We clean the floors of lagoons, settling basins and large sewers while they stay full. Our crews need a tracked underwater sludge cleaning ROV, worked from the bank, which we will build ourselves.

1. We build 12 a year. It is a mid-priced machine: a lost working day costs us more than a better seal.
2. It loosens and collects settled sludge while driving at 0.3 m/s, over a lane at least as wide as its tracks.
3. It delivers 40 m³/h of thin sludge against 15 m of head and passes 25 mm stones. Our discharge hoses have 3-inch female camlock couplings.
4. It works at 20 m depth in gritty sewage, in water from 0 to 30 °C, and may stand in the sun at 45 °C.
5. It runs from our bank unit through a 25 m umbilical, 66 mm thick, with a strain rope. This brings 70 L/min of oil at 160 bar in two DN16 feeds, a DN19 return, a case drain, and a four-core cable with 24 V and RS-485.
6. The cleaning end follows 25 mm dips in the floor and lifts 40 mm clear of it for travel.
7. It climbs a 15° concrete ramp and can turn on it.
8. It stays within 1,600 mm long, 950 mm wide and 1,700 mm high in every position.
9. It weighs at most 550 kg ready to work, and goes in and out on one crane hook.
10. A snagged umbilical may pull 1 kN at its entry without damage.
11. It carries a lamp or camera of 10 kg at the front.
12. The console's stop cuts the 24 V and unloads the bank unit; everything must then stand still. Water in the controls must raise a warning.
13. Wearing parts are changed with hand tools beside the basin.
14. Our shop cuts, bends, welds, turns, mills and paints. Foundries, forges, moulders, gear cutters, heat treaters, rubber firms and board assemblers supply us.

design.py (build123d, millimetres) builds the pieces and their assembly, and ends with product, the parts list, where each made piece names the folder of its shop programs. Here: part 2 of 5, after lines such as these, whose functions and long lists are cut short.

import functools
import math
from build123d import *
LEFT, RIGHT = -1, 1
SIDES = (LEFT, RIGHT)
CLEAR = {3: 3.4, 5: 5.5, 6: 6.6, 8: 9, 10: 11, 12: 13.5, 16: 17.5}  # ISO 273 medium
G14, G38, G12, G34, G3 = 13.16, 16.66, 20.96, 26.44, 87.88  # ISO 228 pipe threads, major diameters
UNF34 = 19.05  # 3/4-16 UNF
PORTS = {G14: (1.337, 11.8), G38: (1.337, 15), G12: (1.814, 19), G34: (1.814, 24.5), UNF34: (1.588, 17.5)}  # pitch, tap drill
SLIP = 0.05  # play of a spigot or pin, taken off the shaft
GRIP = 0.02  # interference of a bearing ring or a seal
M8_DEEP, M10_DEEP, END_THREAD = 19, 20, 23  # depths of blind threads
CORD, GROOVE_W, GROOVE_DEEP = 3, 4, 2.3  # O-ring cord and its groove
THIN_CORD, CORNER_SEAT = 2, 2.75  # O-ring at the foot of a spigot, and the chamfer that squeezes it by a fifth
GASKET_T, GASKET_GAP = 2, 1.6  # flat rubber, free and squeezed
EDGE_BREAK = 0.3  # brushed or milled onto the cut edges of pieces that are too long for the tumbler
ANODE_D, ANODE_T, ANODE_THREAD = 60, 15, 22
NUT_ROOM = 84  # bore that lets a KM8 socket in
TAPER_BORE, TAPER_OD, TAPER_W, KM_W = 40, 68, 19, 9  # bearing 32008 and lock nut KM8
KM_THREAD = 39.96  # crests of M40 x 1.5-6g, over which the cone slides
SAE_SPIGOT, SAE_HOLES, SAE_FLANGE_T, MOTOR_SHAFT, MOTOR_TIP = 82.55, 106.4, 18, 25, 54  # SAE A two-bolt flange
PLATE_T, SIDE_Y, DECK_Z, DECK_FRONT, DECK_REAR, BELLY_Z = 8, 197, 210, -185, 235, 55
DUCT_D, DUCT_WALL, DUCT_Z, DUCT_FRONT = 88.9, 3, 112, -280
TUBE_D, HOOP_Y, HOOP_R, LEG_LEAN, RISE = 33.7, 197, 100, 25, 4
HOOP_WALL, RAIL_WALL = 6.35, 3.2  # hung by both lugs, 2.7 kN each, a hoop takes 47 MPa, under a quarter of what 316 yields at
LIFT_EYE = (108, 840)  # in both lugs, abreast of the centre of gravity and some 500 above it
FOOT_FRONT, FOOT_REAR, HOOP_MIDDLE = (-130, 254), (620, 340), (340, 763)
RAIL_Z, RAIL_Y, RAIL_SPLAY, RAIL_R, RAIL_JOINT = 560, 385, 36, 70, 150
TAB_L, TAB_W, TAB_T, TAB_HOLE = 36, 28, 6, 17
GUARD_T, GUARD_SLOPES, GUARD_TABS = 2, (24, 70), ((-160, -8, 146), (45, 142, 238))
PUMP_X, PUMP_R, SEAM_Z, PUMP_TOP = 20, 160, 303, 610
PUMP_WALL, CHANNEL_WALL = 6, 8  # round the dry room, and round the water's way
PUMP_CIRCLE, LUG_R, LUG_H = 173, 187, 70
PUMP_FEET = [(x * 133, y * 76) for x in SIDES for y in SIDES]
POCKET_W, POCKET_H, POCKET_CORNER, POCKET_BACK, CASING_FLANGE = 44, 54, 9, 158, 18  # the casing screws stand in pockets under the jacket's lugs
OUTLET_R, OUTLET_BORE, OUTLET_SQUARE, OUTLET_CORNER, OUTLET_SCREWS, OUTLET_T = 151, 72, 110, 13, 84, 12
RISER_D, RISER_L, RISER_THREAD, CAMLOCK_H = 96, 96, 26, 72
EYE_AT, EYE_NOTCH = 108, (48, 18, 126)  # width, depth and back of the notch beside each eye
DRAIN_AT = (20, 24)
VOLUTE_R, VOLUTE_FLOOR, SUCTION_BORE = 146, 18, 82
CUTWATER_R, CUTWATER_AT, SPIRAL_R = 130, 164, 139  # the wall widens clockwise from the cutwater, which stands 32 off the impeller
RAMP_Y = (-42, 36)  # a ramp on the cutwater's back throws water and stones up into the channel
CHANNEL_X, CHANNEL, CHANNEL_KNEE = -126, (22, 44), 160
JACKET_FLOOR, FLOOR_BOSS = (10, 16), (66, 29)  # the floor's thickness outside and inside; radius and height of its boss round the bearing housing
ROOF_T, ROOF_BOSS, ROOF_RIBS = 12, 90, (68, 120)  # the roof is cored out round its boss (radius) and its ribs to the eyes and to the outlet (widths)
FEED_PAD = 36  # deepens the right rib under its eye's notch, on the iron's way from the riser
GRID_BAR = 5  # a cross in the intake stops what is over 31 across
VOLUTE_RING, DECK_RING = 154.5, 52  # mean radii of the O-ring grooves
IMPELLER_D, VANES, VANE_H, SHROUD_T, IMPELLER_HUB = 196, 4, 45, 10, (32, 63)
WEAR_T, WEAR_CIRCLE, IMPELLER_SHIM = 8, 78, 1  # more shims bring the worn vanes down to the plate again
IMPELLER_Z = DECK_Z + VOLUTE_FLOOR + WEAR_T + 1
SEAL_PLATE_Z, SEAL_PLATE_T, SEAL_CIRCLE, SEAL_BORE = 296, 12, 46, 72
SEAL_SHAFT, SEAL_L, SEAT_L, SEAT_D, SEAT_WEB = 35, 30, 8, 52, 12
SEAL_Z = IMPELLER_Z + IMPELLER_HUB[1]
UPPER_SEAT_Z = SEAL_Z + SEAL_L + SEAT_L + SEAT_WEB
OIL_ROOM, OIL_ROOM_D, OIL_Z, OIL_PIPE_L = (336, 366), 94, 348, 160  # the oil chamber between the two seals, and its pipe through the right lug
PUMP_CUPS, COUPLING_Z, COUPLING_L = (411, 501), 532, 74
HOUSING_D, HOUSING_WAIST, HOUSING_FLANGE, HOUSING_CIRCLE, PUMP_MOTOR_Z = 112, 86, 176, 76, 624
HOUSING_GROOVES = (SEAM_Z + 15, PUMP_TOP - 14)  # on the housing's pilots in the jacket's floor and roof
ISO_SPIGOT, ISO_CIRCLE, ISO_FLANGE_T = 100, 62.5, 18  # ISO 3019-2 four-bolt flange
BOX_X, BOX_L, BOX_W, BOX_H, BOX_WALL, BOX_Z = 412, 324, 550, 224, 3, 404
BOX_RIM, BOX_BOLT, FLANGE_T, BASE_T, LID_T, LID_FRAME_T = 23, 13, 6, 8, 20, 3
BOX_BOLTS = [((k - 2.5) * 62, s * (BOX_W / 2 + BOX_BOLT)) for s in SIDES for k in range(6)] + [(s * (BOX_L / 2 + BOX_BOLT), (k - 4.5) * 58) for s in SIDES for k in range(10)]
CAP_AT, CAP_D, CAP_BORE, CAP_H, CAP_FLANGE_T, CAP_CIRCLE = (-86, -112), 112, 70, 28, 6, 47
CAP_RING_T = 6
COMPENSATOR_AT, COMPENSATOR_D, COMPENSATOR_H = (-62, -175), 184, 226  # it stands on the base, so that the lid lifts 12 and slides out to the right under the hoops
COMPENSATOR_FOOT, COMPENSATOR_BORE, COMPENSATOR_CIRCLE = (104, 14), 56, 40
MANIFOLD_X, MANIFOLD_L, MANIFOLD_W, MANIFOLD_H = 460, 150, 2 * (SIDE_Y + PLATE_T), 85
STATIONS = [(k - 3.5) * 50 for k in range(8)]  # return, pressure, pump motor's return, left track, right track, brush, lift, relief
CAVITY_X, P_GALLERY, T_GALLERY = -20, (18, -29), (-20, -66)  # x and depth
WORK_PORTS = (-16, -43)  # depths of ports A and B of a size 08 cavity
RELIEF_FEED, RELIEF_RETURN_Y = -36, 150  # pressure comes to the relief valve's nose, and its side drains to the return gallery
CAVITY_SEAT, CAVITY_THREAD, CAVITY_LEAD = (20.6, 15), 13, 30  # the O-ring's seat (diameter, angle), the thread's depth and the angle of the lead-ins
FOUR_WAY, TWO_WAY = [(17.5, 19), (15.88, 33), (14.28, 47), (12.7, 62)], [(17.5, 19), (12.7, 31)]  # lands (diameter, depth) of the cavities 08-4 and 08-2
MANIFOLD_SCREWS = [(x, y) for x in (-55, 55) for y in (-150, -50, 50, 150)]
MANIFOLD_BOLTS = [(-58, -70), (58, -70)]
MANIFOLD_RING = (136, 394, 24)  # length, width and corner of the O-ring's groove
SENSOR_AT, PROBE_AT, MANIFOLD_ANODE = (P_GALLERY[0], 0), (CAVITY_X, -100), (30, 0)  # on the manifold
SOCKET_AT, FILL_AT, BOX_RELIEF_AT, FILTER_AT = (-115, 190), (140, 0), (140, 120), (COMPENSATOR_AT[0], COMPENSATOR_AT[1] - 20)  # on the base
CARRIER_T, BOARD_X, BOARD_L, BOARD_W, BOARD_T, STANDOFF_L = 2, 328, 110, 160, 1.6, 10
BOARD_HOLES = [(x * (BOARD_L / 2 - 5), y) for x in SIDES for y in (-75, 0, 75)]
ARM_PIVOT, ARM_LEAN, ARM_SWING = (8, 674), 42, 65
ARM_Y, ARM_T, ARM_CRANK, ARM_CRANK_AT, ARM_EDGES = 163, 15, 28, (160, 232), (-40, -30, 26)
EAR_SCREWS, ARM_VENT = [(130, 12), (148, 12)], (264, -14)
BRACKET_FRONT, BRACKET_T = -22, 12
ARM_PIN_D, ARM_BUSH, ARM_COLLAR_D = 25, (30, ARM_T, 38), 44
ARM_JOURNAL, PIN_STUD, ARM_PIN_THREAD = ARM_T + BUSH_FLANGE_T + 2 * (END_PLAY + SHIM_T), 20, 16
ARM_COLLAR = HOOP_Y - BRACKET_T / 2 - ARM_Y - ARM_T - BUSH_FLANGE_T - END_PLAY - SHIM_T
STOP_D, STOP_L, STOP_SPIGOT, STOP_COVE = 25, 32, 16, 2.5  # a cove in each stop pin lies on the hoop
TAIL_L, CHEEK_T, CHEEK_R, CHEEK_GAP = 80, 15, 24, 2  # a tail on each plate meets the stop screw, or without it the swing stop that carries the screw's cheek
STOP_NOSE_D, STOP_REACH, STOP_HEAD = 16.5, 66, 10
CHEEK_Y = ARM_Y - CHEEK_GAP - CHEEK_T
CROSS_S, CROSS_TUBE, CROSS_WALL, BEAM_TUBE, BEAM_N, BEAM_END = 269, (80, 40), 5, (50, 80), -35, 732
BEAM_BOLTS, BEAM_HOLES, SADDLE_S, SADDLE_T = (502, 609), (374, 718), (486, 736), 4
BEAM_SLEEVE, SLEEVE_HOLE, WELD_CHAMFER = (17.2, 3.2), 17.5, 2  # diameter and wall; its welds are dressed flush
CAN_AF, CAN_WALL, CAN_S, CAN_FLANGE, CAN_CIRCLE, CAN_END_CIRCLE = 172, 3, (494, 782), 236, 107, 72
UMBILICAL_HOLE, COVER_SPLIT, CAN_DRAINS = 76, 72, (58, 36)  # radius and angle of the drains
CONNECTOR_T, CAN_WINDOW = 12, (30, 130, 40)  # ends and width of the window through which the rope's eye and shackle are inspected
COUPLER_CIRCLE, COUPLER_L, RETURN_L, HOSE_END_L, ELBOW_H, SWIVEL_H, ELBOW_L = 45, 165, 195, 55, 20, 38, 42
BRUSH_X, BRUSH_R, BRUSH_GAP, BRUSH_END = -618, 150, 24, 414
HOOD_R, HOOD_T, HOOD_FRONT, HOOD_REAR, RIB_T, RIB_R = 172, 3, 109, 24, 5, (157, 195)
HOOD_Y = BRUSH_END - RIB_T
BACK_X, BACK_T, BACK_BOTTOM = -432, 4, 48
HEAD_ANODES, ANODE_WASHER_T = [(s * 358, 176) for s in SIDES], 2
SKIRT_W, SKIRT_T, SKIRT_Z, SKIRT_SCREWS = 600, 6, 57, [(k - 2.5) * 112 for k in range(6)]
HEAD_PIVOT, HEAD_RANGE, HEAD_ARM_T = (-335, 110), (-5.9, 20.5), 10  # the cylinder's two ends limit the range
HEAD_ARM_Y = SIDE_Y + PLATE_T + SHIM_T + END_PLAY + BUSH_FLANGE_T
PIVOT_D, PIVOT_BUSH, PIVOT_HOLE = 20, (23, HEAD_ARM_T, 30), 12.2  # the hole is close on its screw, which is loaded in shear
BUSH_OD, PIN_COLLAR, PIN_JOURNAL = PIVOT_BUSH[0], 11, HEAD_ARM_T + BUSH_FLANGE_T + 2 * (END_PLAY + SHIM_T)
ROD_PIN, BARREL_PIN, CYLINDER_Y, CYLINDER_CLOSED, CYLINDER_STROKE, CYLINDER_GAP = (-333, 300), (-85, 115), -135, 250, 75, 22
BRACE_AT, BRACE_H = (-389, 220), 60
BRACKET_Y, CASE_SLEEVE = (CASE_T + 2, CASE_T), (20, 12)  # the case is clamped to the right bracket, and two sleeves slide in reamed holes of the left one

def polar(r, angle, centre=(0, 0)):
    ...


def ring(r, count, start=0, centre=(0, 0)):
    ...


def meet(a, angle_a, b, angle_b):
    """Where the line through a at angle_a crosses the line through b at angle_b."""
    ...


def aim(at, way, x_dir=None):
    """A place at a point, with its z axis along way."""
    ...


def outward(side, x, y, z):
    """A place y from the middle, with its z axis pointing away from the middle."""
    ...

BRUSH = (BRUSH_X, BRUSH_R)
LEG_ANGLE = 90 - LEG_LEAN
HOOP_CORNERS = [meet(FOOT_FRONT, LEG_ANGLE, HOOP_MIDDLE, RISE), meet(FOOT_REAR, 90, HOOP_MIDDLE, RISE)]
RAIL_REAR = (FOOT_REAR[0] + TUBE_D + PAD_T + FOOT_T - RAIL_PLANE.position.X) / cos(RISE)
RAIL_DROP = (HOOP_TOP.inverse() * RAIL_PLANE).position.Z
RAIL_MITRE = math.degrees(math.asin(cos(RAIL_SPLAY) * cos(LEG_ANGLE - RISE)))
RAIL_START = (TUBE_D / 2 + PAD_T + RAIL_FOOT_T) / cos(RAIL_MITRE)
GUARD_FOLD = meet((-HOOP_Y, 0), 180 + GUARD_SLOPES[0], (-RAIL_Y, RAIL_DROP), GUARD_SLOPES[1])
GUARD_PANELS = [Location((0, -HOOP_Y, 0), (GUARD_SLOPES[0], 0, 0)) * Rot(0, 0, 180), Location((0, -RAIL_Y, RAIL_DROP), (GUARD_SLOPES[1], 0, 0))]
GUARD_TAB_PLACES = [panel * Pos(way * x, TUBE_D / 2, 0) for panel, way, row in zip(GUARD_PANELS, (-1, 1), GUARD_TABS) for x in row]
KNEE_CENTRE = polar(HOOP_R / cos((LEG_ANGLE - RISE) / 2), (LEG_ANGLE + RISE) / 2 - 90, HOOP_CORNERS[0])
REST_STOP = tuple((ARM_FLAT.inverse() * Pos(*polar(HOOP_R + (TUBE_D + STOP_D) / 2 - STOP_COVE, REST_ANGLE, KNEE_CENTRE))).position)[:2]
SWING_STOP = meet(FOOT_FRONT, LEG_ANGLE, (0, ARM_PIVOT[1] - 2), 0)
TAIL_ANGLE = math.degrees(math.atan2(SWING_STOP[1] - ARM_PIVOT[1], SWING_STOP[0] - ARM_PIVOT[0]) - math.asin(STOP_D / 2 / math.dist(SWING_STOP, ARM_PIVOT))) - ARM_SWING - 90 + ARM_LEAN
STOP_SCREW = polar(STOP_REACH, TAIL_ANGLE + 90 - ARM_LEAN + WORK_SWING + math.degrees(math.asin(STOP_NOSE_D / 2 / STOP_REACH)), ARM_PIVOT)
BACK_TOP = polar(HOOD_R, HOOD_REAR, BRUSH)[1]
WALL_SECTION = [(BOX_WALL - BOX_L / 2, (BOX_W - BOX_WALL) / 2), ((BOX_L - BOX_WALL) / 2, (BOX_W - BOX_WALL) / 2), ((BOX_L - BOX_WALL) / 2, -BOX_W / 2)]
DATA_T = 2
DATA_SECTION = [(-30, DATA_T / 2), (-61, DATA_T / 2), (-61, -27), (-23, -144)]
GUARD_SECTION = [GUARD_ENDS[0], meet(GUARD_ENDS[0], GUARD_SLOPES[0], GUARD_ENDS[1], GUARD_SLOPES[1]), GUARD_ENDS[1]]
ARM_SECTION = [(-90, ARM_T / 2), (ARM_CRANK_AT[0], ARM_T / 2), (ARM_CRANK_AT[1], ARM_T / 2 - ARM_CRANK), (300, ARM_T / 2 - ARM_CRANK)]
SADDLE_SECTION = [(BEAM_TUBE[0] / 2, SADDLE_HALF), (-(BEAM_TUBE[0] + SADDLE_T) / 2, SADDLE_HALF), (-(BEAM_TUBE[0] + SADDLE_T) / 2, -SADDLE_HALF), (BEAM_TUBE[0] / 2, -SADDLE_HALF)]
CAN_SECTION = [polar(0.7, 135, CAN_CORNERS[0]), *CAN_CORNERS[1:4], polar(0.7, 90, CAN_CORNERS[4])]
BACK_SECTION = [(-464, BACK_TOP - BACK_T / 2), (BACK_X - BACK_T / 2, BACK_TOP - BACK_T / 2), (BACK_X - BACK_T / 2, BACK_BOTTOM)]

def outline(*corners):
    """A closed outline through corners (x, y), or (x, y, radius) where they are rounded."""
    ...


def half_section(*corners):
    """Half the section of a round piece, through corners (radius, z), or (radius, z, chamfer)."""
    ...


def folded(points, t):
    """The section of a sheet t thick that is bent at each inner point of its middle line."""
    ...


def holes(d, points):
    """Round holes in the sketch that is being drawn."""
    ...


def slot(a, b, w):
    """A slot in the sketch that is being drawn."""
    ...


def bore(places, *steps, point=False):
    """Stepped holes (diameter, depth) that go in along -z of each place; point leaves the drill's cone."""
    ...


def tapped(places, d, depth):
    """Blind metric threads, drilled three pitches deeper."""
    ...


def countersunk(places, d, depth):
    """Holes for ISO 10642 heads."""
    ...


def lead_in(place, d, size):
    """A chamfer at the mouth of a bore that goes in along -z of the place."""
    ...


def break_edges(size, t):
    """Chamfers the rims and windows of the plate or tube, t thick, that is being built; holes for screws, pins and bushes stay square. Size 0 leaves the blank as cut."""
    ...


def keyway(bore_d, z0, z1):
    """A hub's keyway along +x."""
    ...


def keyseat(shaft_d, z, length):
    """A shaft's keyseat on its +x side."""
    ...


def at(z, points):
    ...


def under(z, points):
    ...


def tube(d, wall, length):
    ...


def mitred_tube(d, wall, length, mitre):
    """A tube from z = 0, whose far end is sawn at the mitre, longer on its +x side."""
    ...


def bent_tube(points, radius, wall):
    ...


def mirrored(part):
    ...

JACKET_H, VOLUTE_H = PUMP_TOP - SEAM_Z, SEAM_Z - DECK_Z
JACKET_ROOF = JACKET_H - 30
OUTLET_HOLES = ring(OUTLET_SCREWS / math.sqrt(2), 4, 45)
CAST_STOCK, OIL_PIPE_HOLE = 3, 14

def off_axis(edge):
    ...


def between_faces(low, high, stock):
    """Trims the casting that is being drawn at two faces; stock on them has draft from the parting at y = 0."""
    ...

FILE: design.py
def jacket_outside(stock=0):
    """The jacket's outer body, parted at y = 0, with stock on its two machined faces."""
    front = -OUTLET_R - OUTLET_SQUARE / 2
    with BuildPart(mode=Mode.PRIVATE) as body:
        revolve(half_section((0, -20), (PUMP_R + 3, -20), (PUMP_R + 3, 29), (PUMP_R, 32), (PUMP_R, JACKET_H - 26), (PUMP_R - 8, JACKET_H - 12), (PUMP_R - 47, JACKET_H + 5), (0, JACKET_H + 20)), Axis.Z)
        chute = Plane.XZ * outline((front, JACKET_H + 20), (front, JACKET_H - 24), (-PUMP_R + 12, 135), (-OUTLET_R + 58, 135), (-OUTLET_R + 58, JACKET_H + 20))
        for way in SIDES:
            extrude(chute, OUTLET_SQUARE / 2, dir=(0, way, 0), taper=1.5)
        fillet([e for e in body.edges() if abs((e @ 0.5).Y) > OUTLET_SQUARE / 2 - 1 and off_axis(e) > PUMP_R + 5 and (e @ 0.5).Z < JACKET_H], OUTLET_CORNER)
        fillet([e for e in body.edges() if abs(off_axis(e) - PUMP_R) < 0.01 and LUG_H < (e @ 0.5).Z < JACKET_H - 27 and (e @ 0.5).X < 0], 5)
        lugs = [Plane.XZ * outline((s * (PUMP_R - 15), -20), (s * LUG_R, -20), (s * LUG_R, LUG_H - 8), (s * (PUMP_R - 15), LUG_H + 4)) for s in SIDES]
        for way in SIDES:
            for lug in lugs:
                extrude(lug, 32, dir=(0, way, 0), taper=1.5)
            extrude(Plane.XZ.offset(-way * (PUMP_R - 15)) * outline((-26, -20), (26, -20), (26, LUG_H - 10), (-26, LUG_H - 10)), LUG_R - PUMP_R + 15, dir=(0, way, 0), taper=4)
        fillet([e for e in body.edges().filter_by(GeomType.LINE) if all(max(abs(v.X), abs(v.Y)) > LUG_R - 0.01 and v.Z < LUG_H for v in e.vertices()) and (e @ 0.5).Z > 0], 4)
        wide, deep, back = EYE_NOTCH
        for way in SIDES:
            notch = outline((-wide / 2, JACKET_H + 30), (-wide / 2, JACKET_H - deep, 10), (wide / 2, JACKET_H - deep, 10), (wide / 2, JACKET_H + 30))
            extrude(Plane.XZ.offset(-way * back) * notch, PUMP_R - back + 2, dir=(0, way, 0), taper=-3, mode=Mode.SUBTRACT)
        between_faces(0, JACKET_H, stock)
    return body.part


def jacket_inside(stock=0):
    """The dry room round the bearing housing, and the housing's seats in its floor and roof."""
    r, seat, (boss, high), ceiling = PUMP_R - PUMP_WALL, HOUSING_D / 2 - stock, FLOOR_BOSS, JACKET_H - ROOF_T
    ramp = high - 5 - 5 * stock / 3  # leads the housing's O-ring in
    with BuildPart(mode=Mode.PRIVATE) as room:
        revolve(Plane.XZ * outline((0, -40), (seat, -40), (seat, ramp), (HOUSING_D / 2 + 3, high), (boss, high, 2), (boss + 2, JACKET_FLOOR[1], 4), (r, JACKET_FLOOR[0], 5), (r, ceiling - 10, 10),
                                   (r - 34, ceiling, 40), (0, ceiling)), Axis.Z)
        with BuildSketch(Plane.XY.offset(JACKET_ROOF)) as ribs:  # they take the threads in the roof, and feed its boss as it freezes
            Circle(ROOF_BOSS)
            Rectangle(ROOF_RIBS[0], 2 * PUMP_R)
            Rectangle(PUMP_R, ROOF_RIBS[1], align=(Align.MAX, Align.CENTER))
            fillet([v for v in ribs.vertices() if math.hypot(v.X, v.Y) < ROOF_BOSS + 1], 10)
        extrude(amount=JACKET_H - JACKET_ROOF, mode=Mode.SUBTRACT)
        fillet(room.edges(Select.NEW), 3)
        pad = outline((ROOF_BOSS - 10, JACKET_ROOF + 6), (PUMP_R, JACKET_ROOF - FEED_PAD), (PUMP_R, JACKET_ROOF + 6))
        extrude(Plane.YZ * pad, ROOF_RIBS[0] / 2 - 8, both=True, mode=Mode.SUBTRACT)
        fillet(room.edges(Select.NEW), 3)
        back, side = CHANNEL_X + CHANNEL[0] + CHANNEL_WALL, CHANNEL[1] + CHANNEL_WALL
        extrude(outline((-PUMP_R, -side), (back, -side, 30), (back, side, 30), (-PUMP_R, side)), JACKET_H, dir=(0, 0, 1), mode=Mode.SUBTRACT)  # the channel's wall
        fillet([e for e in room.edges(Select.NEW) if (e @ 0.5).X < 0], 3)
        with BuildSketch(Plane.XY.offset(JACKET_ROOF)):
            Circle(seat)
        extrude(amount=JACKET_H + 40 - JACKET_ROOF)
    return room.part


def jacket_channel():
    """The water's way from the volute's ramp to the outlet."""
    with BuildPart(mode=Mode.PRIVATE) as channel:
        for x, z, radii in ((CHANNEL_X, -40, CHANNEL), (CHANNEL_X, CHANNEL_KNEE, CHANNEL), (-OUTLET_R, JACKET_ROOF, [OUTLET_BORE / 2] * 2), (-OUTLET_R, JACKET_H + 40, [OUTLET_BORE / 2] * 2)):
            with BuildSketch(Plane((x, 0, z), x_dir=(0, 1, 0))):
                Ellipse(*radii[::-1])
        loft(ruled=True)
    return channel.part


SEAL_RECESS = (IMPELLER_D + 1, SEAL_PLATE_Z + SEAL_PLATE_T + 0.5 - SEAM_Z)


def make_pump_jacket():
    with BuildPart() as jacket:
        add(jacket_outside())
        add([jacket_inside(), jacket_channel()], mode=Mode.SUBTRACT)
        bore(under(0, [(0, 0)]), SEAL_RECESS)
        lead_in(Pos(0, 0, JACKET_H), HOUSING_D, 1)
        tapped(under(0, ring(PUMP_CIRCLE, 4)), 12, 26)
        tapped(at(JACKET_H, ring(HOUSING_CIRCLE, 4) + ring(EYE_AT, 2, 90)), 10, M10_DEEP)
        tapped(at(JACKET_H, [(x - OUTLET_R, y) for x, y in OUTLET_HOLES]), 8, 16)
        bore([aim((-LUG_R, *DRAIN_AT), (-1, 0, 0))], (G14, 14), (PORTS[G14][1], 50))
        bore([aim((0, LUG_R, OIL_Z - SEAM_Z), (0, 1, 0))], (OIL_PIPE_HOLE, 45))
    return jacket.part


BOWL_FLOOR, BOWL_TOP = VOLUTE_FLOOR + 2, VOLUTE_H + CAST_STOCK


def bowl(r):
    with BuildPart(mode=Mode.PRIVATE) as room:
        revolve(Plane.XZ * outline((0, BOWL_FLOOR), (r - 2, BOWL_FLOOR, 6), (r, BOWL_TOP), (0, BOWL_TOP)), Axis.Z)
    return room.part


def volute_room():
    """A bowl in which a crescent of iron leaves a spiral; the crescent's thick end, at the front, is the ramp."""
    toe, crest = RAMP_Y
    with BuildPart(mode=Mode.PRIVATE) as room:
        add(bowl(VOLUTE_R))
        with BuildSketch(Plane.YZ):
            with BuildLine():
                TangentArc((toe, BOWL_FLOOR - 1), (crest, BOWL_TOP), tangent=(1, 0.1))
                Polyline((crest, BOWL_TOP), (PUMP_R, BOWL_TOP), (PUMP_R, BOWL_FLOOR - 1), (toe, BOWL_FLOOR - 1))
            make_face()
        extrude(amount=PUMP_R, both=True, mode=Mode.SUBTRACT)
        fillet([e for e in room.edges().filter_by(GeomType.BSPLINE) if (e @ 0.5).X < 0], 3)
        with Locations(polar(CUTWATER_R - SPIRAL_R, CUTWATER_AT)):
            add(bowl(SPIRAL_R))
    return room.part


def volute_casting(stock=0):
    """The volute with stock on its top and bottom."""
    low, high = -stock, VOLUTE_H + stock
    with BuildPart(mode=Mode.PRIVATE) as volute:
        with Locations((0, 0, -CAST_STOCK)):
            Cone(PUMP_R + 6, PUMP_R, VOLUTE_H + 2 * CAST_STOCK, align=(Align.CENTER, Align.CENTER, Align.MIN))
        with BuildSketch(Plane.XY.offset(-CAST_STOCK)):
            with PolarLocations(0, 4):
                add(outline((PUMP_R - 20, -32), (LUG_R + 3, -32, 8), (LUG_R + 3, 32, 8), (PUMP_R - 20, 32)))
        extrude(amount=VOLUTE_H + 2 * CAST_STOCK, taper=1.5)
        fillet(volute.edges().filter_by(GeomType.HYPERBOLA), 5)
        add(volute_room(), mode=Mode.SUBTRACT)
        with Locations((0, 0, (low + high) / 2)):
            Box(500, 500, high - low, mode=Mode.INTERSECT)
    return volute.part


POCKET_TOP = VOLUTE_H - CASING_FLANGE


def make_pump_volute():
    with BuildPart() as volute:
        add(volute_casting())
        bore(at(VOLUTE_FLOOR + 3, [(0, 0)]), (IMPELLER_D + 1, 3), (SUCTION_BORE, VOLUTE_FLOOR + 3))  # seat of the wear plate
        bore(at(VOLUTE_FLOOR, ring(WEAR_CIRCLE, 4, 45)), (8, VOLUTE_FLOOR))
        for way in ring(1, 4):
            with BuildSketch(Plane(Vector(*way) * POCKET_BACK + (0, 0, POCKET_TOP - POCKET_H / 2), x_dir=(0, 0, 1), z_dir=(*way, 0))):
                RectangleRounded(POCKET_H, POCKET_W, POCKET_CORNER)
            extrude(amount=LUG_R + 3 - POCKET_BACK, mode=Mode.SUBTRACT)
        bore(at(VOLUTE_H, ring(PUMP_CIRCLE, 4)), (CLEAR[12], CASING_FLANGE))
        tapped(under(0, PUMP_FEET), 10, M10_DEEP)
        for r, z in ((VOLUTE_RING, VOLUTE_H - GROOVE_DEEP), (DECK_RING, 0)):
            with BuildSketch(Plane.XY.offset(z)):
                Circle(r + GROOVE_W / 2)
                Circle(r - GROOVE_W / 2, mode=Mode.SUBTRACT)
            extrude(amount=GROOVE_DEEP, mode=Mode.SUBTRACT)
    return volute.part


def make_wear_plate():
    with BuildPart() as plate:
        with BuildSketch():
            Circle(IMPELLER_D / 2)
            holes(SUCTION_BORE, [(0, 0)])
        extrude(amount=WEAR_T)
        countersunk(at(WEAR_T, ring(WEAR_CIRCLE, 4, 45)), 8, WEAR_T)
    return plate.part


def impeller_casting(stock=0):
    """Open impeller with backward-curved vanes, with stock on the vanes' edges and the hub's ends."""
    r, back = IMPELLER_D / 2, VANE_H + SHROUD_T
    with BuildPart(mode=Mode.PRIVATE) as impeller:  # cast in alloy steel and hardened against the grit
        revolve(half_section((0, IMPELLER_HUB[0] - stock), (24, IMPELLER_HUB[0] - stock), (25, VANE_H - 5), (30, VANE_H), (r - 0.4, VANE_H), (r, back), (28, back), (27, IMPELLER_HUB[1] + stock), (0, IMPELLER_HUB[1] + stock)), Axis.Z)
        for k in range(VANES):
            turn = 360 * k / VANES
            for z, t in ((-CAST_STOCK, 8), (VANE_H + 1, 11)):
                with BuildSketch(Plane.XY.offset(z)):
                    SlotArc(Edge.make_three_point_arc(polar(47, turn), polar(69, turn + 42), polar(r - 9, turn + 78)), t)
            loft(ruled=True)
        fillet([e for e in impeller.edges().filter_by(Plane.XY) if abs((e @ 0.5).Z - VANE_H) < 0.01 and 35 < off_axis(e) < r - 1], 2.5)
        fillet([e for e in impeller.edges().filter_by(Plane.XY) if abs((e @ 0.5).Z - back) < 0.01 and off_axis(e) < 35], 3)
        split(bisect_by=Plane.XY.offset(-stock + 0.001 * bool(stock)))
    return impeller.part


def make_impeller():
    with BuildPart() as impeller:
        add(impeller_casting())
        bore(at(IMPELLER_HUB[1], [(0, 0)]), (MOTOR_SHAFT, IMPELLER_HUB[1]))
        keyway(MOTOR_SHAFT, *IMPELLER_HUB)
    return impeller.part


def turned_bearing_housing():
    low, r, cup = SEAL_PLATE_Z + SEAL_PLATE_T, (HOUSING_D - 2 * SLIP) / 2, (TAPER_OD - GRIP) / 2
    step, nut, barrel = PUMP_CUPS[0] - TAPER_W - 4, PUMP_CUPS[1] + TAPER_W - 2, r - 0.1
    lower, upper = ([(land, z), (r - GROOVE_DEEP, z), (r - GROOVE_DEEP, z + GROOVE_W), (land, z + GROOVE_W)] for land, z in zip((barrel, r), HOUSING_GROOVES))
    with BuildPart(mode=Mode.PRIVATE) as housing:
        revolve(half_section((SEAL_BORE / 2, low, 1), (barrel, low, 1), *lower, (barrel, PUMP_TOP - 30), (r, PUMP_TOP - 29), *upper, (r, PUMP_TOP), (HOUSING_FLANGE / 2, PUMP_TOP, 1), (HOUSING_FLANGE / 2, PUMP_MOTOR_Z, 1),
                             (ISO_SPIGOT / 2, PUMP_MOTOR_Z, CORNER_SEAT), (ISO_SPIGOT / 2, PUMP_MOTOR_Z - 9), (NUT_ROOM / 2, PUMP_MOTOR_Z - 9, 1), (NUT_ROOM / 2, nut), (cup, nut, 1),
                             (cup, PUMP_CUPS[1]), (30, PUMP_CUPS[1]), (30, PUMP_CUPS[0]), (cup, PUMP_CUPS[0]), (cup, step, 1), (SEAL_BORE / 2, step)), Axis.Z)
    return housing.part


def oil_chamber():
    """The cored room round the seal plate's spigot; the ramp at its top lets the spigot's O-ring pass."""
    (low, high), r, ramp = OIL_ROOM, OIL_ROOM_D / 2, SEAL_BORE / 2 + 2
    with BuildPart(mode=Mode.PRIVATE) as room:
        revolve(half_section((0, low), (r, low, 3), (r, high - 4, 3), (ramp, high - 4), (ramp - 4, high + 3), (0, high + 3)), Axis.Z)
    return room.part


def housing_waist():
    """The hollow round the barrel between the bearings, which stays as cast."""
    (low, high), r = (PUMP_CUPS[0] - TAPER_W, PUMP_CUPS[1]), HOUSING_D / 2 + 2 * CAST_STOCK
    with BuildPart(mode=Mode.PRIVATE) as hollow:
        revolve(Plane.XZ * outline((r, low - 18), (HOUSING_WAIST / 2, low, 8), (HOUSING_WAIST / 2, high, 8), (r, high + 18)), Axis.Z)
    return hollow.part


OIL_PORT = aim((0, HOUSING_D / 2, OIL_Z), (0, 1, 0))


def make_pump_bearing_housing():
    with BuildPart() as housing:  # the bearings' oil is filled from the top, the seals' through the oil pipe
        add(turned_bearing_housing())
        add([oil_chamber(), housing_waist()], mode=Mode.SUBTRACT)
        bore(at(PUMP_MOTOR_Z, ring(HOUSING_CIRCLE, 4)), (CLEAR[10], PUMP_MOTOR_Z - PUMP_TOP))
        bore(at(PUMP_MOTOR_Z, ring(ISO_CIRCLE, 4, 45)), (10, PUMP_MOTOR_Z - PUMP_TOP))
        tapped(under(SEAL_PLATE_Z + SEAL_PLATE_T, ring(SEAL_CIRCLE, 4)), 8, 16)
        bore([OIL_PORT], (G14, 12))
    return housing.part


SEAL_GROOVES, SEAL_SPIGOT = (18, 76), 84  # on the seal plate's spigot, under and over the oil chamber
OIL_HOLES = [aim((*polar(SEAL_BORE / 2, turn), UPPER_SEAT_Z - SEAL_PLATE_Z - SEAT_WEB / 2), (*polar(1, turn), 0)) for turn in (45, 135, 225, 315)]


def turned_seal_plate():
    r, seat, web = (SEAL_BORE - SLIP) / 2, SEAT_D / 2, UPPER_SEAT_Z - SEAL_PLATE_Z
    grooves = [corner for z in SEAL_GROOVES for corner in ((r, z), (r - GROOVE_DEEP, z), (r - GROOVE_DEEP, z + GROOVE_W), (r, z + GROOVE_W))]
    with BuildPart(mode=Mode.PRIVATE) as plate:
        revolve(half_section((30, 0, 1), (IMPELLER_D / 2, 0, 1), (IMPELLER_D / 2, SEAL_PLATE_T, 1), (r, SEAL_PLATE_T), *grooves, (r, SEAL_SPIGOT, 1), (30, SEAL_SPIGOT, 0.5), (30, web + SEAT_L),
                             (seat, web + SEAT_L, 0.5), (seat, web), (20, web), (20, web - SEAT_WEB), (seat, web - SEAT_WEB), (seat, web - SEAT_WEB - SEAT_L, 0.5), (30, web - SEAT_WEB - SEAT_L)), Axis.Z)
    return plate.part


def make_seal_plate():
    with BuildPart() as plate:  # the pump's back plate, with a seal's seat in each side and the chamber's oil between them
        add(turned_seal_plate())
        countersunk(under(0, ring(SEAL_CIRCLE, 4)), 8, SEAL_PLATE_T)
        bore(OIL_HOLES, (6, SEAL_BORE / 4))
    return plate.part


PUMP_THREAD_Z = PUMP_CUPS[1] + TAPER_W - 2
PUMP_SHAFT_ENDS = (IMPELLER_Z + IMPELLER_HUB[0] + 1, COUPLING_Z + 32)
PUMP_KEYS, KEY_L = ((PUMP_SHAFT_ENDS[0] + SEAL_Z) / 2, COUPLING_Z + 16), 25


def make_pump_shaft():
    (low, high), r, collar = PUMP_SHAFT_ENDS, (MOTOR_SHAFT - 0.02) / 2, UPPER_SEAT_Z + SEAT_L + SEAL_L
    seal, seat = (SEAL_SHAFT + GRIP) / 2, (TAPER_BORE + GRIP) / 2
    with BuildPart() as shaft:  # M40 x 1.5 for the lock nut under the coupling
        revolve(half_section((0, low), (r, low, 1), (r, SEAL_Z + IMPELLER_SHIM), (seal, SEAL_Z + IMPELLER_SHIM, 1), (seal, collar), (25, collar, 0.5), (25, PUMP_CUPS[0] - TAPER_W, 0.5), (seat, PUMP_CUPS[0] - TAPER_W),
                             (seat, PUMP_CUPS[0]), (19.5, PUMP_CUPS[0]), (19.5, PUMP_CUPS[1] - 3), (seat, PUMP_CUPS[1] - 3), (seat, PUMP_THREAD_Z - 0.5), (KM_THREAD / 2, PUMP_THREAD_Z),
                             (KM_THREAD / 2, COUPLING_Z, 1), (r, COUPLING_Z), (r, high, 1), (0, high)), Axis.Z)
        for z in PUMP_KEYS:
            keyseat(MOTOR_SHAFT, z, KEY_L)
        tapped(under(low, [(0, 0)]), 10, END_THREAD)
    return shaft.part


def keyed_sleeve(d, shaft_d, length, play=0):
    with BuildPart() as piece:
        revolve(half_section(((shaft_d + play) / 2, 0, 0.5), (d / 2, 0, 1), (d / 2, length, 1), ((shaft_d + play) / 2, length, 0.5)), Axis.Z)
        keyway(shaft_d, 0, length)
    return piece.part


def make_pump_coupling():
    return keyed_sleeve(44, MOTOR_SHAFT, COUPLING_L)


def outlet_square(t):
    with BuildPart() as square:
        with BuildSketch():
            RectangleRounded(OUTLET_SQUARE, OUTLET_SQUARE, OUTLET_CORNER)
            holes(OUTLET_BORE, [(0, 0)])
            holes(CLEAR[8], OUTLET_HOLES)
        extrude(amount=t)
    return square.part


def make_outlet_flange():
    return outlet_square(OUTLET_T)


def make_outlet_gasket():
    return outlet_square(GASKET_T)


def make_outlet_riser():
    with BuildPart() as riser:  # G3 for the camlock
        revolve(half_section((38, 0), (RISER_D / 2, 0), (RISER_D / 2, RISER_L, 1), (G3 / 2, RISER_L), (G3 / 2, RISER_L - RISER_THREAD), (42.5, RISER_L - RISER_THREAD), (42.5, RISER_L - RISER_THREAD - 8),
                             (38, RISER_L - RISER_THREAD - 8)), Axis.Z)
    return riser.part


def make_data_plate():
    with BuildPart() as plate:
        extrude(Plane.XZ * folded(DATA_SECTION, DATA_T), OUTLET_SQUARE / 2, both=True)
        bore(at(DATA_T, [(0, 0)]), (RISER_D + 8, DATA_T))
        bore(at(DATA_T, OUTLET_HOLES[1:3]), (CLEAR[8], DATA_T))
    return plate.part


# ---------------------------------------------------------------- hoops, rail and guard

HOOP_PATH = [FOOT_FRONT, *HOOP_CORNERS, FOOT_REAR]
RAIL_HALF = [polar(RAIL_JOINT, RAIL_SPLAY, (0, HOOP_Y)), meet((0, HOOP_Y), RAIL_SPLAY, (0, RAIL_Y), 0), (RAIL_REAR, RAIL_Y)]
RAIL_PATH = [(x, -y) for x, y in RAIL_HALF] + RAIL_HALF[::-1]


def make_hoop():
    return bent_tube(HOOP_PATH, HOOP_R, HOOP_WALL)


def make_guard_rail():
    return bent_tube(RAIL_PATH, RAIL_R, RAIL_WALL)


def make_rail_end():
    return mitred_tube(TUBE_D, RAIL_WALL, RAIL_JOINT - RAIL_START, RAIL_MITRE)


def make_arm_bracket_left():
    skin = polar(TUBE_D / 2, LEG_ANGLE + 90, FOOT_FRONT)
    with BuildPart() as bracket:
        with BuildSketch():
            add(outline(meet(skin, LEG_ANGLE, (0, 568), 0), meet(skin, LEG_ANGLE, (0, 690), 0), (20, 700, 40), (BRACKET_FRONT, 700, 22), (BRACKET_FRONT, 596, 30)))
        extrude(amount=BRACKET_T)
        countersunk(at(BRACKET_T, [ARM_PIVOT]), 12, BRACKET_T)
    return bracket.part


def make_arm_bracket_right():
    return mirrored(make_arm_bracket_left())


def make_lifting_lug():
    with BuildPart() as lug:
        with BuildSketch():
            add(outline((95, 725), (150, 725), (150, 790, 40), (130, 862, 20), (86, 862, 20)))
            with Locations(KNEE_CENTRE):  # its foot follows the hoop's knee
                Circle(HOOP_R + TUBE_D / 2 + 0.1, mode=Mode.SUBTRACT)
            holes(16, [LIFT_EYE])
        extrude(amount=PLATE_T)
    return lug.part


def make_tab():
    with BuildPart() as tab:
        with BuildSketch():
            add(outline((-TAB_L / 2, 0), (TAB_L / 2, 0), (TAB_L / 2, TAB_W, 4), (-TAB_L / 2, TAB_W, 4)))
            holes(6, [(0, TAB_HOLE)])
        extrude(amount=TAB_T)
    return tab.part


def make_box_guard(edge=EDGE_BREAK):
    top, side = (math.dist(a, GUARD_FOLD) - 5 for a in ((-HOOP_Y, 0), (-RAIL_Y, RAIL_DROP)))
    cuts = [[outline((60, top), (60, top + 8), (200, top + 8), (200, 19), (182, 19)), outline((-218, 19), (-270, 19), (-270, top), (-258, top)), outline((-18, 60, 2), (-28, 60, 2), (-28, 82, 2), (-18, 82, 2))],
            [outline((-60, side), (-60, side + 8), (-200, side + 8), (-200, 19), (22, 19)), outline((70, 108, 2), (112, 84, 2), (112, 116, 2))]]
    with BuildPart() as guard:
        extrude(Plane.YZ.offset(-185) * folded(GUARD_SECTION, GUARD_T), 443, dir=(1, 0, 0))
        for panel, shapes in zip(GUARD_PANELS, cuts):
            for shape in shapes:
                extrude(panel * shape, 12, both=True, mode=Mode.SUBTRACT)
        bore([place * Pos(0, TAB_HOLE, 6) for place in GUARD_TAB_PLACES], (CLEAR[6], 6))
        break_edges(edge, GUARD_T)
    return guard.part


# ---------------------------------------------------------------- valve box

def box_rim(bolt, window):
    """The outline that base, flanges, gaskets, lid and frame share."""
    with BuildSketch(mode=Mode.PRIVATE) as rim:
        Rectangle(BOX_L + 2 * BOX_RIM, BOX_W + 2 * BOX_RIM)
        chamfer(rim.vertices(), 18)
        holes(bolt, BOX_BOLTS)
        if window:
            RectangleRounded(BOX_L - 2 * BOX_WALL - 4, BOX_W - 2 * BOX_WALL - 4, 5, mode=Mode.SUBTRACT)
    return rim.sketch


def box_ring(t, edge=0):
    with BuildPart() as piece:
        extrude(box_rim(CLEAR[6], True), t)
        break_edges(edge, t)
    return piece.part


def make_box_flange(edge=EDGE_BREAK):
    return box_ring(FLANGE_T, edge)


def make_box_gasket():
    return box_ring(GASKET_T)


def make_lid_frame(edge=EDGE_BREAK):
    return box_ring(LID_FRAME_T, edge)

def make_box_wall(edge=EDGE_BREAK):
    with BuildPart() as wall:
        extrude(folded(WALL_SECTION, BOX_WALL), BOX_H)
        break_edges(edge, BOX_WALL)
    return wall.part


def make_box_base(edge=EDGE_BREAK):
    shift = MANIFOLD_X - BOX_X
    with BuildPart() as base:
        with BuildSketch():
            add(box_rim(6, False))
            with Locations((shift - 2, 0)):  # the valves stand up through it
                RectangleRounded(76, 380, 12, mode=Mode.SUBTRACT)
            holes(CLEAR[8], [(x + shift, y) for x, y in MANIFOLD_SCREWS])
            holes(16, [SOCKET_AT])
            holes(G14, [FILL_AT, BOX_RELIEF_AT, FILTER_AT])
            holes(CLEAR[6], ring(COMPENSATOR_CIRCLE, 4, 45, COMPENSATOR_AT))
        extrude(amount=BASE_T)
        break_edges(edge, BASE_T)
    return base.part


LID_HOLE = 7.5  # the acrylic grows 0.5 more than the steel at its far ends


def make_box_lid():
    with BuildPart() as lid:
        with BuildSketch():
            add(box_rim(LID_HOLE, False))
            holes(CAP_BORE, [CAP_AT])
            holes(LID_HOLE, ring(CAP_CIRCLE, 6, centre=CAP_AT))
        extrude(amount=LID_T)
    return lid.part


CAP_ROOF = 11


def make_bleed_cap():
    with BuildPart() as cap:  # the box's air gathers in it, and leaves by the plug in its middle
        revolve(half_section((CAP_BORE / 2, 0, 1), (CAP_D / 2, 0, 0.5), (CAP_D / 2, CAP_FLANGE_T, 1), (40, CAP_FLANGE_T), (40, CAP_H, 3), (0, CAP_H), (0, CAP_H - CAP_ROOF), (CAP_BORE / 2, CAP_H - CAP_ROOF)), Axis.Z)
        bore(at(CAP_FLANGE_T, ring(CAP_CIRCLE, 6)), (CLEAR[6], CAP_FLANGE_T))
        bore(at(CAP_H, [(0, 0)]), (G14, CAP_ROOF))
    return cap.part


def flat_ring(outside, inside, t, hole, points):
    with BuildPart() as piece:
        with BuildSketch():
            Circle(outside / 2)
            holes(inside, [(0, 0)])
            holes(hole, points)
        extrude(amount=t)
    return piece.part


def make_cap_gasket():
    return flat_ring(CAP_D, CAP_BORE, GASKET_T, CLEAR[6], ring(CAP_CIRCLE, 6))


def make_cap_ring():
    return flat_ring(CAP_D, CAP_BORE, CAP_RING_T, 6, ring(CAP_CIRCLE, 6))


def make_compensator_gasket():
    return flat_ring(COMPENSATOR_FOOT[0], COMPENSATOR_BORE, GASKET_T, CLEAR[6], ring(COMPENSATOR_CIRCLE, 4, 45))


def front_port(y, z):
    return aim((-MANIFOLD_L / 2, y, z), (-1, 0, 0))


SUPPLY_PORTS = [front_port(y, P_GALLERY[1]) for y in STATIONS[:3]]
# The lift's second port opens into the return gallery: the cylinder only pulls, and with its valve at "lower" the head floats on the floor
VALVE_PORTS = [front_port(y, z) for y in STATIONS[3:6] for z in WORK_PORTS] + [front_port(STATIONS[6], z) for z in (WORK_PORTS[0], T_GALLERY[1])]
REAR_PLUGS = [aim((MANIFOLD_L / 2, y, z), (1, 0, 0)) for y, z in zip(STATIONS[3:], [P_GALLERY[1]] * 4 + [RELIEF_FEED])]
RETURN_PLUGS, TOP_PLUGS = at(0, [(CAVITY_X, y) for y in STATIONS[0:3:2]]), at(0, [(CAVITY_X, RELIEF_RETURN_Y)])
END_PLUGS = [outward(s, x, MANIFOLD_W / 2, z) for s in SIDES for x, z in (P_GALLERY, T_GALLERY)]
RELIEF_PLUG = outward(RIGHT, CAVITY_X, MANIFOLD_W / 2, WORK_PORTS[0])
CAVITIES = at(0, [(CAVITY_X, y) for y in STATIONS[3:]])
CAVITY_KINDS = [(CAVITIES[:4], FOUR_WAY), (CAVITIES[4:], TWO_WAY)]
RELIEF_NOSE = (11, 5 - RELIEF_FEED)
# Every drilling: its places, then (diameter, depth) from the mouth inward; the first step is the thread
MANIFOLD_DRILLINGS = [
    (END_PLUGS, [(G12, 16), (19, MANIFOLD_W / 2 + 3)]),
    ([RELIEF_PLUG], [(G14, 14), (11.8, 16), (5.5, MANIFOLD_W / 2 - RELIEF_RETURN_Y)]),
    (SUPPLY_PORTS[:1], [(G34, 17), (24.5, 22), (19, MANIFOLD_L / 2 + CAVITY_X + 6)]),
    (SUPPLY_PORTS[2:], [(G12, 16), (19, MANIFOLD_L / 2 + CAVITY_X + 6)]),
    (SUPPLY_PORTS[1:2], [(G12, 16), (19, 21), (12, MANIFOLD_L / 2 + P_GALLERY[0])]),
    (VALVE_PORTS, [(G38, 15), (15, 19), (5.5, MANIFOLD_L / 2 + CAVITY_X)]),
    (REAR_PLUGS, [(G14, 15), (11.8, 19), (7, MANIFOLD_L / 2 - CAVITY_X)]),
    (TOP_PLUGS, [(G14, 15), (11.8, -T_GALLERY[1])]),
    (RETURN_PLUGS, [(G12, 15), (19, -T_GALLERY[1])]),
    (at(0, [SENSOR_AT]), [(G14, 15), (11.8, -P_GALLERY[1])]),
]
SEAT_DEEP = (CAVITY_SEAT[0] - UNF34) / 2 / math.tan(math.radians(CAVITY_SEAT[1]))


def cavity(lands):
    """A size 08 cartridge cavity: the O-ring's seat, the 3/4-16 thread, and a lead-in to each reamed land."""
    corners = [(0, 0), (CAVITY_SEAT[0] / 2, 0), (UNF34 / 2, -SEAT_DEEP), (UNF34 / 2, -CAVITY_THREAD), (lands[0][0] / 2, -CAVITY_THREAD)]
    for (wide, depth), (narrow, _) in zip(lands, lands[1:]):
        corners += [(wide / 2, -depth), (narrow / 2, -depth - (wide - narrow) / 2 / math.tan(math.radians(CAVITY_LEAD)))]
    d, depth = lands[-1]
    return Solid.revolve(half_section(*corners, (d / 2, -depth), (0, -depth)).face(), 360, Axis.Z)


def make_manifold():
    long, wide, corner = MANIFOLD_RING
    with BuildPart() as block:
        Box(MANIFOLD_L, MANIFOLD_W, MANIFOLD_H, align=(Align.CENTER, Align.CENTER, Align.MAX))
        with BuildSketch():
            RectangleRounded(long + GROOVE_W, wide + GROOVE_W, corner + GROOVE_W / 2)
            RectangleRounded(long - GROOVE_W, wide - GROOVE_W, corner - GROOVE_W / 2, mode=Mode.SUBTRACT)
        extrude(amount=-GROOVE_DEEP, mode=Mode.SUBTRACT)
        for places, steps in MANIFOLD_DRILLINGS:
            bore(places, *steps)
        for places, lands in CAVITY_KINDS:
            with Locations(*places):
                add(cavity(lands), mode=Mode.SUBTRACT)
        bore(CAVITIES[4:], RELIEF_NOSE)
        tapped(at(0, MANIFOLD_SCREWS), 8, M8_DEEP)
        tapped(under(-MANIFOLD_H, [MANIFOLD_ANODE]), 8, ANODE_THREAD)
        tapped([outward(s, x, MANIFOLD_W / 2, z) for s in SIDES for x, z in MANIFOLD_BOLTS], 10, M10_DEEP)
    return block.part


CARRIER_SCREWS = MANIFOLD_SCREWS[1:3]


CARRIER_PROBE = (MANIFOLD_X + PROBE_AT[0] - BOARD_X, PROBE_AT[1])


def make_board_carrier():
    edge, front, side = MANIFOLD_X + CARRIER_SCREWS[0][0] + 13 - BOARD_X, -BOARD_L / 2 - 5, BOARD_W / 2 + 5
    x, y = CARRIER_PROBE
    with BuildPart() as carrier:  # its tongue holds the leak probe over the manifold's face, where water gathers first
        with BuildSketch():
            add(outline((front, -side, 6), (edge - 40, -side, 6), (edge - 20, y - 12, 6), (x + 12, y - 12, 6), (x + 12, y + 12, 6), (edge, y + 12, 6), (edge, side, 6), (front, side, 6)))
            holes(4.2, BOARD_HOLES)
            holes(CLEAR[8], [(MANIFOLD_X + x - BOARD_X, y) for x, y in CARRIER_SCREWS] + [CARRIER_PROBE])
        extrude(amount=CARRIER_T)
    return carrier.part


def make_valve_driver_board():
    with BuildPart() as board:
        with BuildSketch():
            RectangleRounded(BOARD_L, BOARD_W, 3)
            holes(3.2, BOARD_HOLES)
        extrude(amount=BOARD_T)
    return board.part


# ---------------------------------------------------------------- umbilical arm

def arm_plate(ear, edge):
    crank, rear, front = ARM_EDGES
    top = [(140, front, 6), (146, 74, 6), (112, 62, 10), (98, front, 10)] if ear else []  # the left plate has a lashing ear
    tip, back, end = polar(TAIL_L, TAIL_ANGLE), BEAM_N - BEAM_TUBE[0] / 2 - 4, CROSS_S + CROSS_TUBE[1] / 2 + 4
    with BuildPart() as plate:
        extrude(Plane.XZ * folded(ARM_SECTION, ARM_T), 90, both=True)
        with BuildSketch():
            add(outline((*meet((0, rear), 0, (0, 0), TAIL_ANGLE), 8), (ARM_CRANK_AT[0] - 70, rear, 100), (ARM_CRANK_AT[0] - 20, crank, 80), (ARM_CRANK_AT[1] + 9, crank, 6),
                        (BEAM_START - CROSS_TUBE[1] + 4, back, 10), (end, back, 14), (end, front, 14), *top, (-30, front, 28),
                        (*polar(24, TAIL_ANGLE - 90, tip), 12), (*tip, 6)))
            holes(ARM_BUSH[0], [(0, 0)])
            holes(STOP_SPIGOT + 0.3, [REST_STOP])
            holes(8, [ARM_VENT])  # vents the cross tube
            if ear:
                slot((120, 37), (124, 47), 11)
                holes(6, EAR_SCREWS)
        extrude(amount=60, both=True, mode=Mode.INTERSECT)
        break_edges(edge, ARM_T)
    return plate.part


def make_arm_plate_left(edge=EDGE_BREAK):
    return arm_plate(True, edge)


def make_arm_plate_right(edge=EDGE_BREAK):
    return mirrored(arm_plate(False, edge))


CROSS_L, BEAM_START, BEAM_WALL = 2 * (ARM_Y - ARM_CRANK), CROSS_S + CROSS_TUBE[1] / 2, 3
SLEEVE_MOUTHS = [outward(side, 0, BEAM_TUBE[1] / 2, s - BEAM_START) for side in SIDES for s in BEAM_BOLTS]


def box_tube(size, wall, length):
    with BuildPart(mode=Mode.PRIVATE) as piece:
        with BuildSketch():
            RectangleRounded(*size, 2 * wall)
            RectangleRounded(size[0] - 2 * wall, size[1] - 2 * wall, wall, mode=Mode.SUBTRACT)
        extrude(amount=length)
    return piece.part


def make_arm_cross_tube():
    return box_tube(CROSS_TUBE, CROSS_WALL, CROSS_L)


def make_arm_beam():
    with BuildPart() as beam:
        add(box_tube(BEAM_TUBE, BEAM_WALL, BEAM_END - BEAM_START))
        break_edges(EDGE_BREAK, BEAM_WALL)
        bore([outward(RIGHT, 0, BEAM_TUBE[1] / 2, s - BEAM_START) for s in BEAM_HOLES], (CLEAR[10], BEAM_TUBE[1]))
        with Locations(*SLEEVE_MOUTHS):
            CounterSinkHole(SLEEVE_HOLE / 2, SLEEVE_HOLE / 2 + WELD_CHAMFER, BEAM_WALL, 90)
    return beam.part


def make_beam_sleeve():
    return tube(*BEAM_SLEEVE, BEAM_TUBE[1])  # keeps the saddle's bolts from crushing the beam


def make_housing_saddle():
    with BuildPart() as saddle:
        extrude(folded(SADDLE_SECTION, SADDLE_T), SADDLE_S[1] - SADDLE_S[0], dir=(0, 0, 1))
        bore([aim((0, 50, s - SADDLE_S[0]), (0, 1, 0)) for s in BEAM_BOLTS + BEAM_HOLES[1:]], (CLEAR[10], 100))
    return saddle.part


def make_housing_shell():
    with BuildPart() as shell:
        extrude(folded(CAN_SECTION, CAN_WALL), CAN_S[1] - CAN_S[0], dir=(0, 0, 1))
    return shell.part


def make_housing_window_shell():
    low, high, wide = CAN_WINDOW
    with BuildPart() as shell:  # the right half
        add(make_housing_shell())
        with BuildSketch(Plane.XZ):
            with Locations((0, (low + high) / 2)):
                SlotOverall(high - low, wide, rotation=90)
        extrude(amount=-CAN_AF, mode=Mode.SUBTRACT)
    return shell.part


def make_housing_end_ring():
    with BuildPart() as piece:
        with BuildSketch() as octagon:
            RegularPolygon(CAN_AF / 2 - CAN_WALL - 0.2, 8, major_radius=False, rotation=22.5)
            fillet(octagon.vertices(), 5)
            holes(126, [(0, 0)])
            holes(6, ring(CAN_END_CIRCLE, 8, 22.5))
        extrude(amount=PLATE_T)
    return piece.part


COUPLER_PLACES = ring(COUPLER_CIRCLE, 5)  # the first one, nearest the beam, is the cable's, and the last the return's


def make_connector_plate():
    with BuildPart() as plate:
        with BuildSketch():
            RegularPolygon(CAN_AF / 2, 8, major_radius=False, rotation=22.5)
            holes(CLEAR[6], ring(CAN_END_CIRCLE, 8, 22.5))
            holes(16, COUPLER_PLACES[:1])
            holes(G12, COUPLER_PLACES[1:4])
            holes(G34, COUPLER_PLACES[4:])
            holes(20, [(0, 0)])  # for the eye of the umbilical's strain rope
            holes(8, [polar(CAN_DRAINS[0], s * CAN_DRAINS[1]) for s in SIDES])  # the housing floods and drains freely
        extrude(amount=CONNECTOR_T)
    return plate.part


def housing_flange(hole):
    with BuildPart() as flange:
        with BuildSketch() as edge:
            RegularPolygon(CAN_FLANGE / 2, 10, major_radius=False, rotation=18)
            fillet(edge.vertices(), 50)
            holes(hole, [(0, 0)])
            holes(CLEAR[8], ring(CAN_CIRCLE, 10, 18))
        extrude(amount=PLATE_T)
    return flange.part


def make_housing_flange():
    return housing_flange(160)


def make_housing_cover():
    with BuildPart() as half:  # two halves close round the umbilical's grommet
        add(housing_flange(UMBILICAL_HOLE))
        split(bisect_by=Plane((0, 0.4, 0), z_dir=(0, 1, 0)))
    return half.part


PIN_FLATS, PIN_FLATS_H, ARM_FLATS, ARM_FLATS_H = 27, 8, 41, 6
PIN_L, ARM_PIN_L = PIN_COLLAR + PIN_JOURNAL, ARM_COLLAR + ARM_JOURNAL


def pin_flats(across, high):
    with Locations(*[(s * (across / 2 + 5), 0, high / 2) for s in SIDES]):
        Box(10, 50, high, mode=Mode.SUBTRACT)


def pin_outside(collar_d, collar, d, length):
    return [(collar_d / 2, 0, 0.5), (collar_d / 2, collar, 0.5), ((d - SLIP) / 2, collar), ((d - SLIP) / 2, length, 0.5)]


def make_pivot_pin():
    with BuildPart() as pin:  # tapped M12 right through
        revolve(half_section((6, 0), *pin_outside(32, PIN_COLLAR, PIVOT_D, PIN_L), (6, PIN_L)), Axis.Z)
        pin_flats(PIN_FLATS, PIN_FLATS_H)
    return pin.part


def make_arm_pin():
    end = ARM_PIN_L + PIN_STUD
    with BuildPart() as pin:  # a washer and nut on its M12 stud make both plates share a side pull
        revolve(half_section((0, 0), *pin_outside(ARM_COLLAR_D, ARM_COLLAR, ARM_PIN_D, ARM_PIN_L), (6, ARM_PIN_L), (6, end, 1), (0, end)), Axis.Z)
        tapped(under(0, [(0, 0)]), 12, ARM_PIN_THREAD)
        pin_flats(ARM_FLATS, ARM_FLATS_H)
    return pin.part


COVE_R = TUBE_D / 2 + 0.15
COVE_AT = (STOP_D / 2 - STOP_COVE + COVE_R, 0, HOOP_Y - ARM_Y - ARM_T)


def turned_stop_pin():
    with BuildPart(mode=Mode.PRIVATE) as pin:
        revolve(half_section((0, -ARM_T), (STOP_SPIGOT / 2, -ARM_T, 1), (STOP_SPIGOT / 2, 0), (STOP_D / 2, 0), (STOP_D / 2, STOP_L, 1), (0, STOP_L)), Axis.Z)
    return pin.part


def make_stop_pin():
    with BuildPart() as pin:  # welded on both faces of the arm's plate
        add(turned_stop_pin())
        with Locations(aim(COVE_AT, (0, 1, 0))):
            Cylinder(COVE_R, STOP_D, mode=Mode.SUBTRACT)
    return pin.part


SWING_STOP_L = HOOP_Y - TUBE_D / 2 - CHEEK_Y


def make_swing_stop():
    with BuildPart() as pin:
        revolve(half_section((0, 0), (STOP_D / 2, 0, 1), (STOP_D / 2, SWING_STOP_L, 1), (0, SWING_STOP_L)), Axis.Z)
    return pin.part


def make_stop_cheek():
    span = math.dist(SWING_STOP, STOP_SCREW)
    with BuildPart() as cheek:
        with BuildSketch():
            with Locations((span / 2, 0)):
                SlotCenterToCenter(span, 2 * CHEEK_R)
            holes(STOP_D + 0.3, [(0, 0)])
            holes(20, [(span, 0)])
        extrude(amount=CHEEK_T)
    return cheek.part


STOP_THREAD = (STOP_HEAD + 4, STOP_HEAD + CHEEK_T)


def make_stop_screw():
    (low, high), nose, end = STOP_THREAD, STOP_NOSE_D / 2, STOP_THREAD[1] + CHEEK_GAP + ARM_T
    with BuildPart() as screw:  # M20, with a plain nose for the arm's tail
        revolve(half_section((0, 0), (16, 0, 0.5), (16, STOP_HEAD, 0.5), (nose, STOP_HEAD), (nose, low), (10, low), (10, high, 1.5), (nose, high), (nose, end, 1), (0, end)), Axis.Z)
        pin_flats(PIN_FLATS, PIN_FLATS_H)
    return screw.part


# ---------------------------------------------------------------- brush head

def sector(r0, r1, start, end):
    with BuildSketch(mode=Mode.PRIVATE) as band:
        with BuildLine():
            CenterArc((0, 0), r0, start, end - start)
            CenterArc((0, 0), r1, start, end - start)
            Line(polar(r0, start), polar(r1, start))
            Line(polar(r0, end), polar(r1, end))
        make_face()
    return band.sketch


def make_hood(edge=EDGE_BREAK):
    with BuildPart() as hood:
        extrude(sector(HOOD_R, HOOD_R + HOOD_T, HOOD_REAR, HOOD_FRONT), HOOD_Y, both=True)
        extrude(sector(HOOD_R - 5, HOOD_R + 10, HOOD_REAR - 5, 62), BRACKET_Y[0], both=True, mode=Mode.SUBTRACT)  # for the chain case
        break_edges(edge, HOOD_T)
    return hood.part


def make_hood_end_rib():
    with BuildPart() as rib:
        with BuildSketch() as band:
            add(sector(*RIB_R, HOOD_REAR, HOOD_FRONT + 0.5))
            fillet(band.vertices().sort_by_distance((*polar(RIB_R[1], HOOD_FRONT), 0))[0], 28)
        extrude(amount=RIB_T)
    return rib.part


def make_head_cheek():
    back, low = BACK_X - BRUSH_X, BACK_BOTTOM - BRUSH_R
    with BuildPart() as cheek:
        with BuildSketch():
            add(outline((115, low), (back, low), (back, 70), polar(RIB_R[1], HOOD_REAR), polar(RIB_R[0] - 10, HOOD_REAR), (100, 0)))
            holes(2 * RIB_R[0], [(0, 0)])
        extrude(amount=RIB_T)
    return cheek.part


def make_head_back_plate(edge=EDGE_BREAK):
    with BuildPart() as plate:
        extrude(Plane.XZ * folded(BACK_SECTION, BACK_T), HOOD_Y, both=True)
        with Locations((BACK_X - 20, 0, 168)):  # for the chain case
            Box(60, 2 * BRACKET_Y[0], 80, align=(Align.CENTER, Align.CENTER, Align.MIN), mode=Mode.SUBTRACT)
        with BuildSketch(Plane.YZ.offset(BACK_X) * Pos(0, DUCT_Z)) as grid:
            Circle(SUCTION_BORE / 2)
            for turn in (45, 135):
                Rectangle(2 * SUCTION_BORE, GRID_BAR, rotation=turn, mode=Mode.SUBTRACT)
            fillet(grid.vertices(), 3)
        extrude(amount=-BACK_T, mode=Mode.SUBTRACT)
        bore([aim((BACK_X, y, z), (1, 0, 0)) for y, z in HEAD_ANODES], (CLEAR[8], BACK_T))
        bore([aim((BACK_X, y, SKIRT_Z), (1, 0, 0)) for y in SKIRT_SCREWS], (CLEAR[6], BACK_T))
        break_edges(edge, BACK_T)
    return plate.part


def astride_hood():
    """Trims the sketch that is being drawn to sit on the hood and against the back plate."""
    with Locations(BRUSH):
        Circle(HOOD_R + HOOD_T, mode=Mode.SUBTRACT)
    add(outline((BRUSH_X, 0), (BACK_X, 0), (BACK_X, BACK_TOP), (BRUSH_X, BACK_TOP)), mode=Mode.SUBTRACT)


def make_head_arm(edge=EDGE_BREAK):
    with BuildPart() as arm:
        with BuildSketch():
            add(outline((-660, 310), (-624, 362, 40), (-572, 380, 70), (-470, 330, 200), (-385, 262, 50), (-300, 84, 24), (BACK_X - 10, 84), (-560, 200)))
            astride_hood()
            slot(polar(199, 63, BRUSH), polar(199, 49, BRUSH), 22)
            holes(BUSH_OD, [HEAD_PIVOT])
        extrude(amount=HEAD_ARM_T)
        break_edges(edge, HEAD_ARM_T)
    return arm.part


def make_head_lug():
    with BuildPart() as lug:
        with BuildSketch():
            add(outline((BACK_X - 10, 150), (-405, 150, 20), (-311, 262, 30), (-311, 320, 18), (-345, 322, 15), (-366, 362, 16), (-410, 315, 30), (-475, 225)))
            astride_hood()
            holes(16, [ROD_PIN])
            holes(20, [(-370, 328)])  # lifting eye
            with Locations(BRACE_AT):
                Rectangle(PLATE_T + 0.3, BRACE_H + 0.3, mode=Mode.SUBTRACT)
        extrude(amount=PLATE_T)
    return lug.part


def make_head_brace():
    reach = HEAD_ARM_Y + CYLINDER_Y + CYLINDER_GAP / 2 + 2 * PLATE_T
    with BuildPart() as brace:  # leads the cylinder's force from both lugs to the left head arm
        with BuildSketch():
            add(outline((0, -BRACE_H / 2), (reach, -BRACE_H / 2, 4), (reach, BRACE_H / 2, 4), (0, BRACE_H / 2)))
        extrude(amount=PLATE_T)
    return brace.part
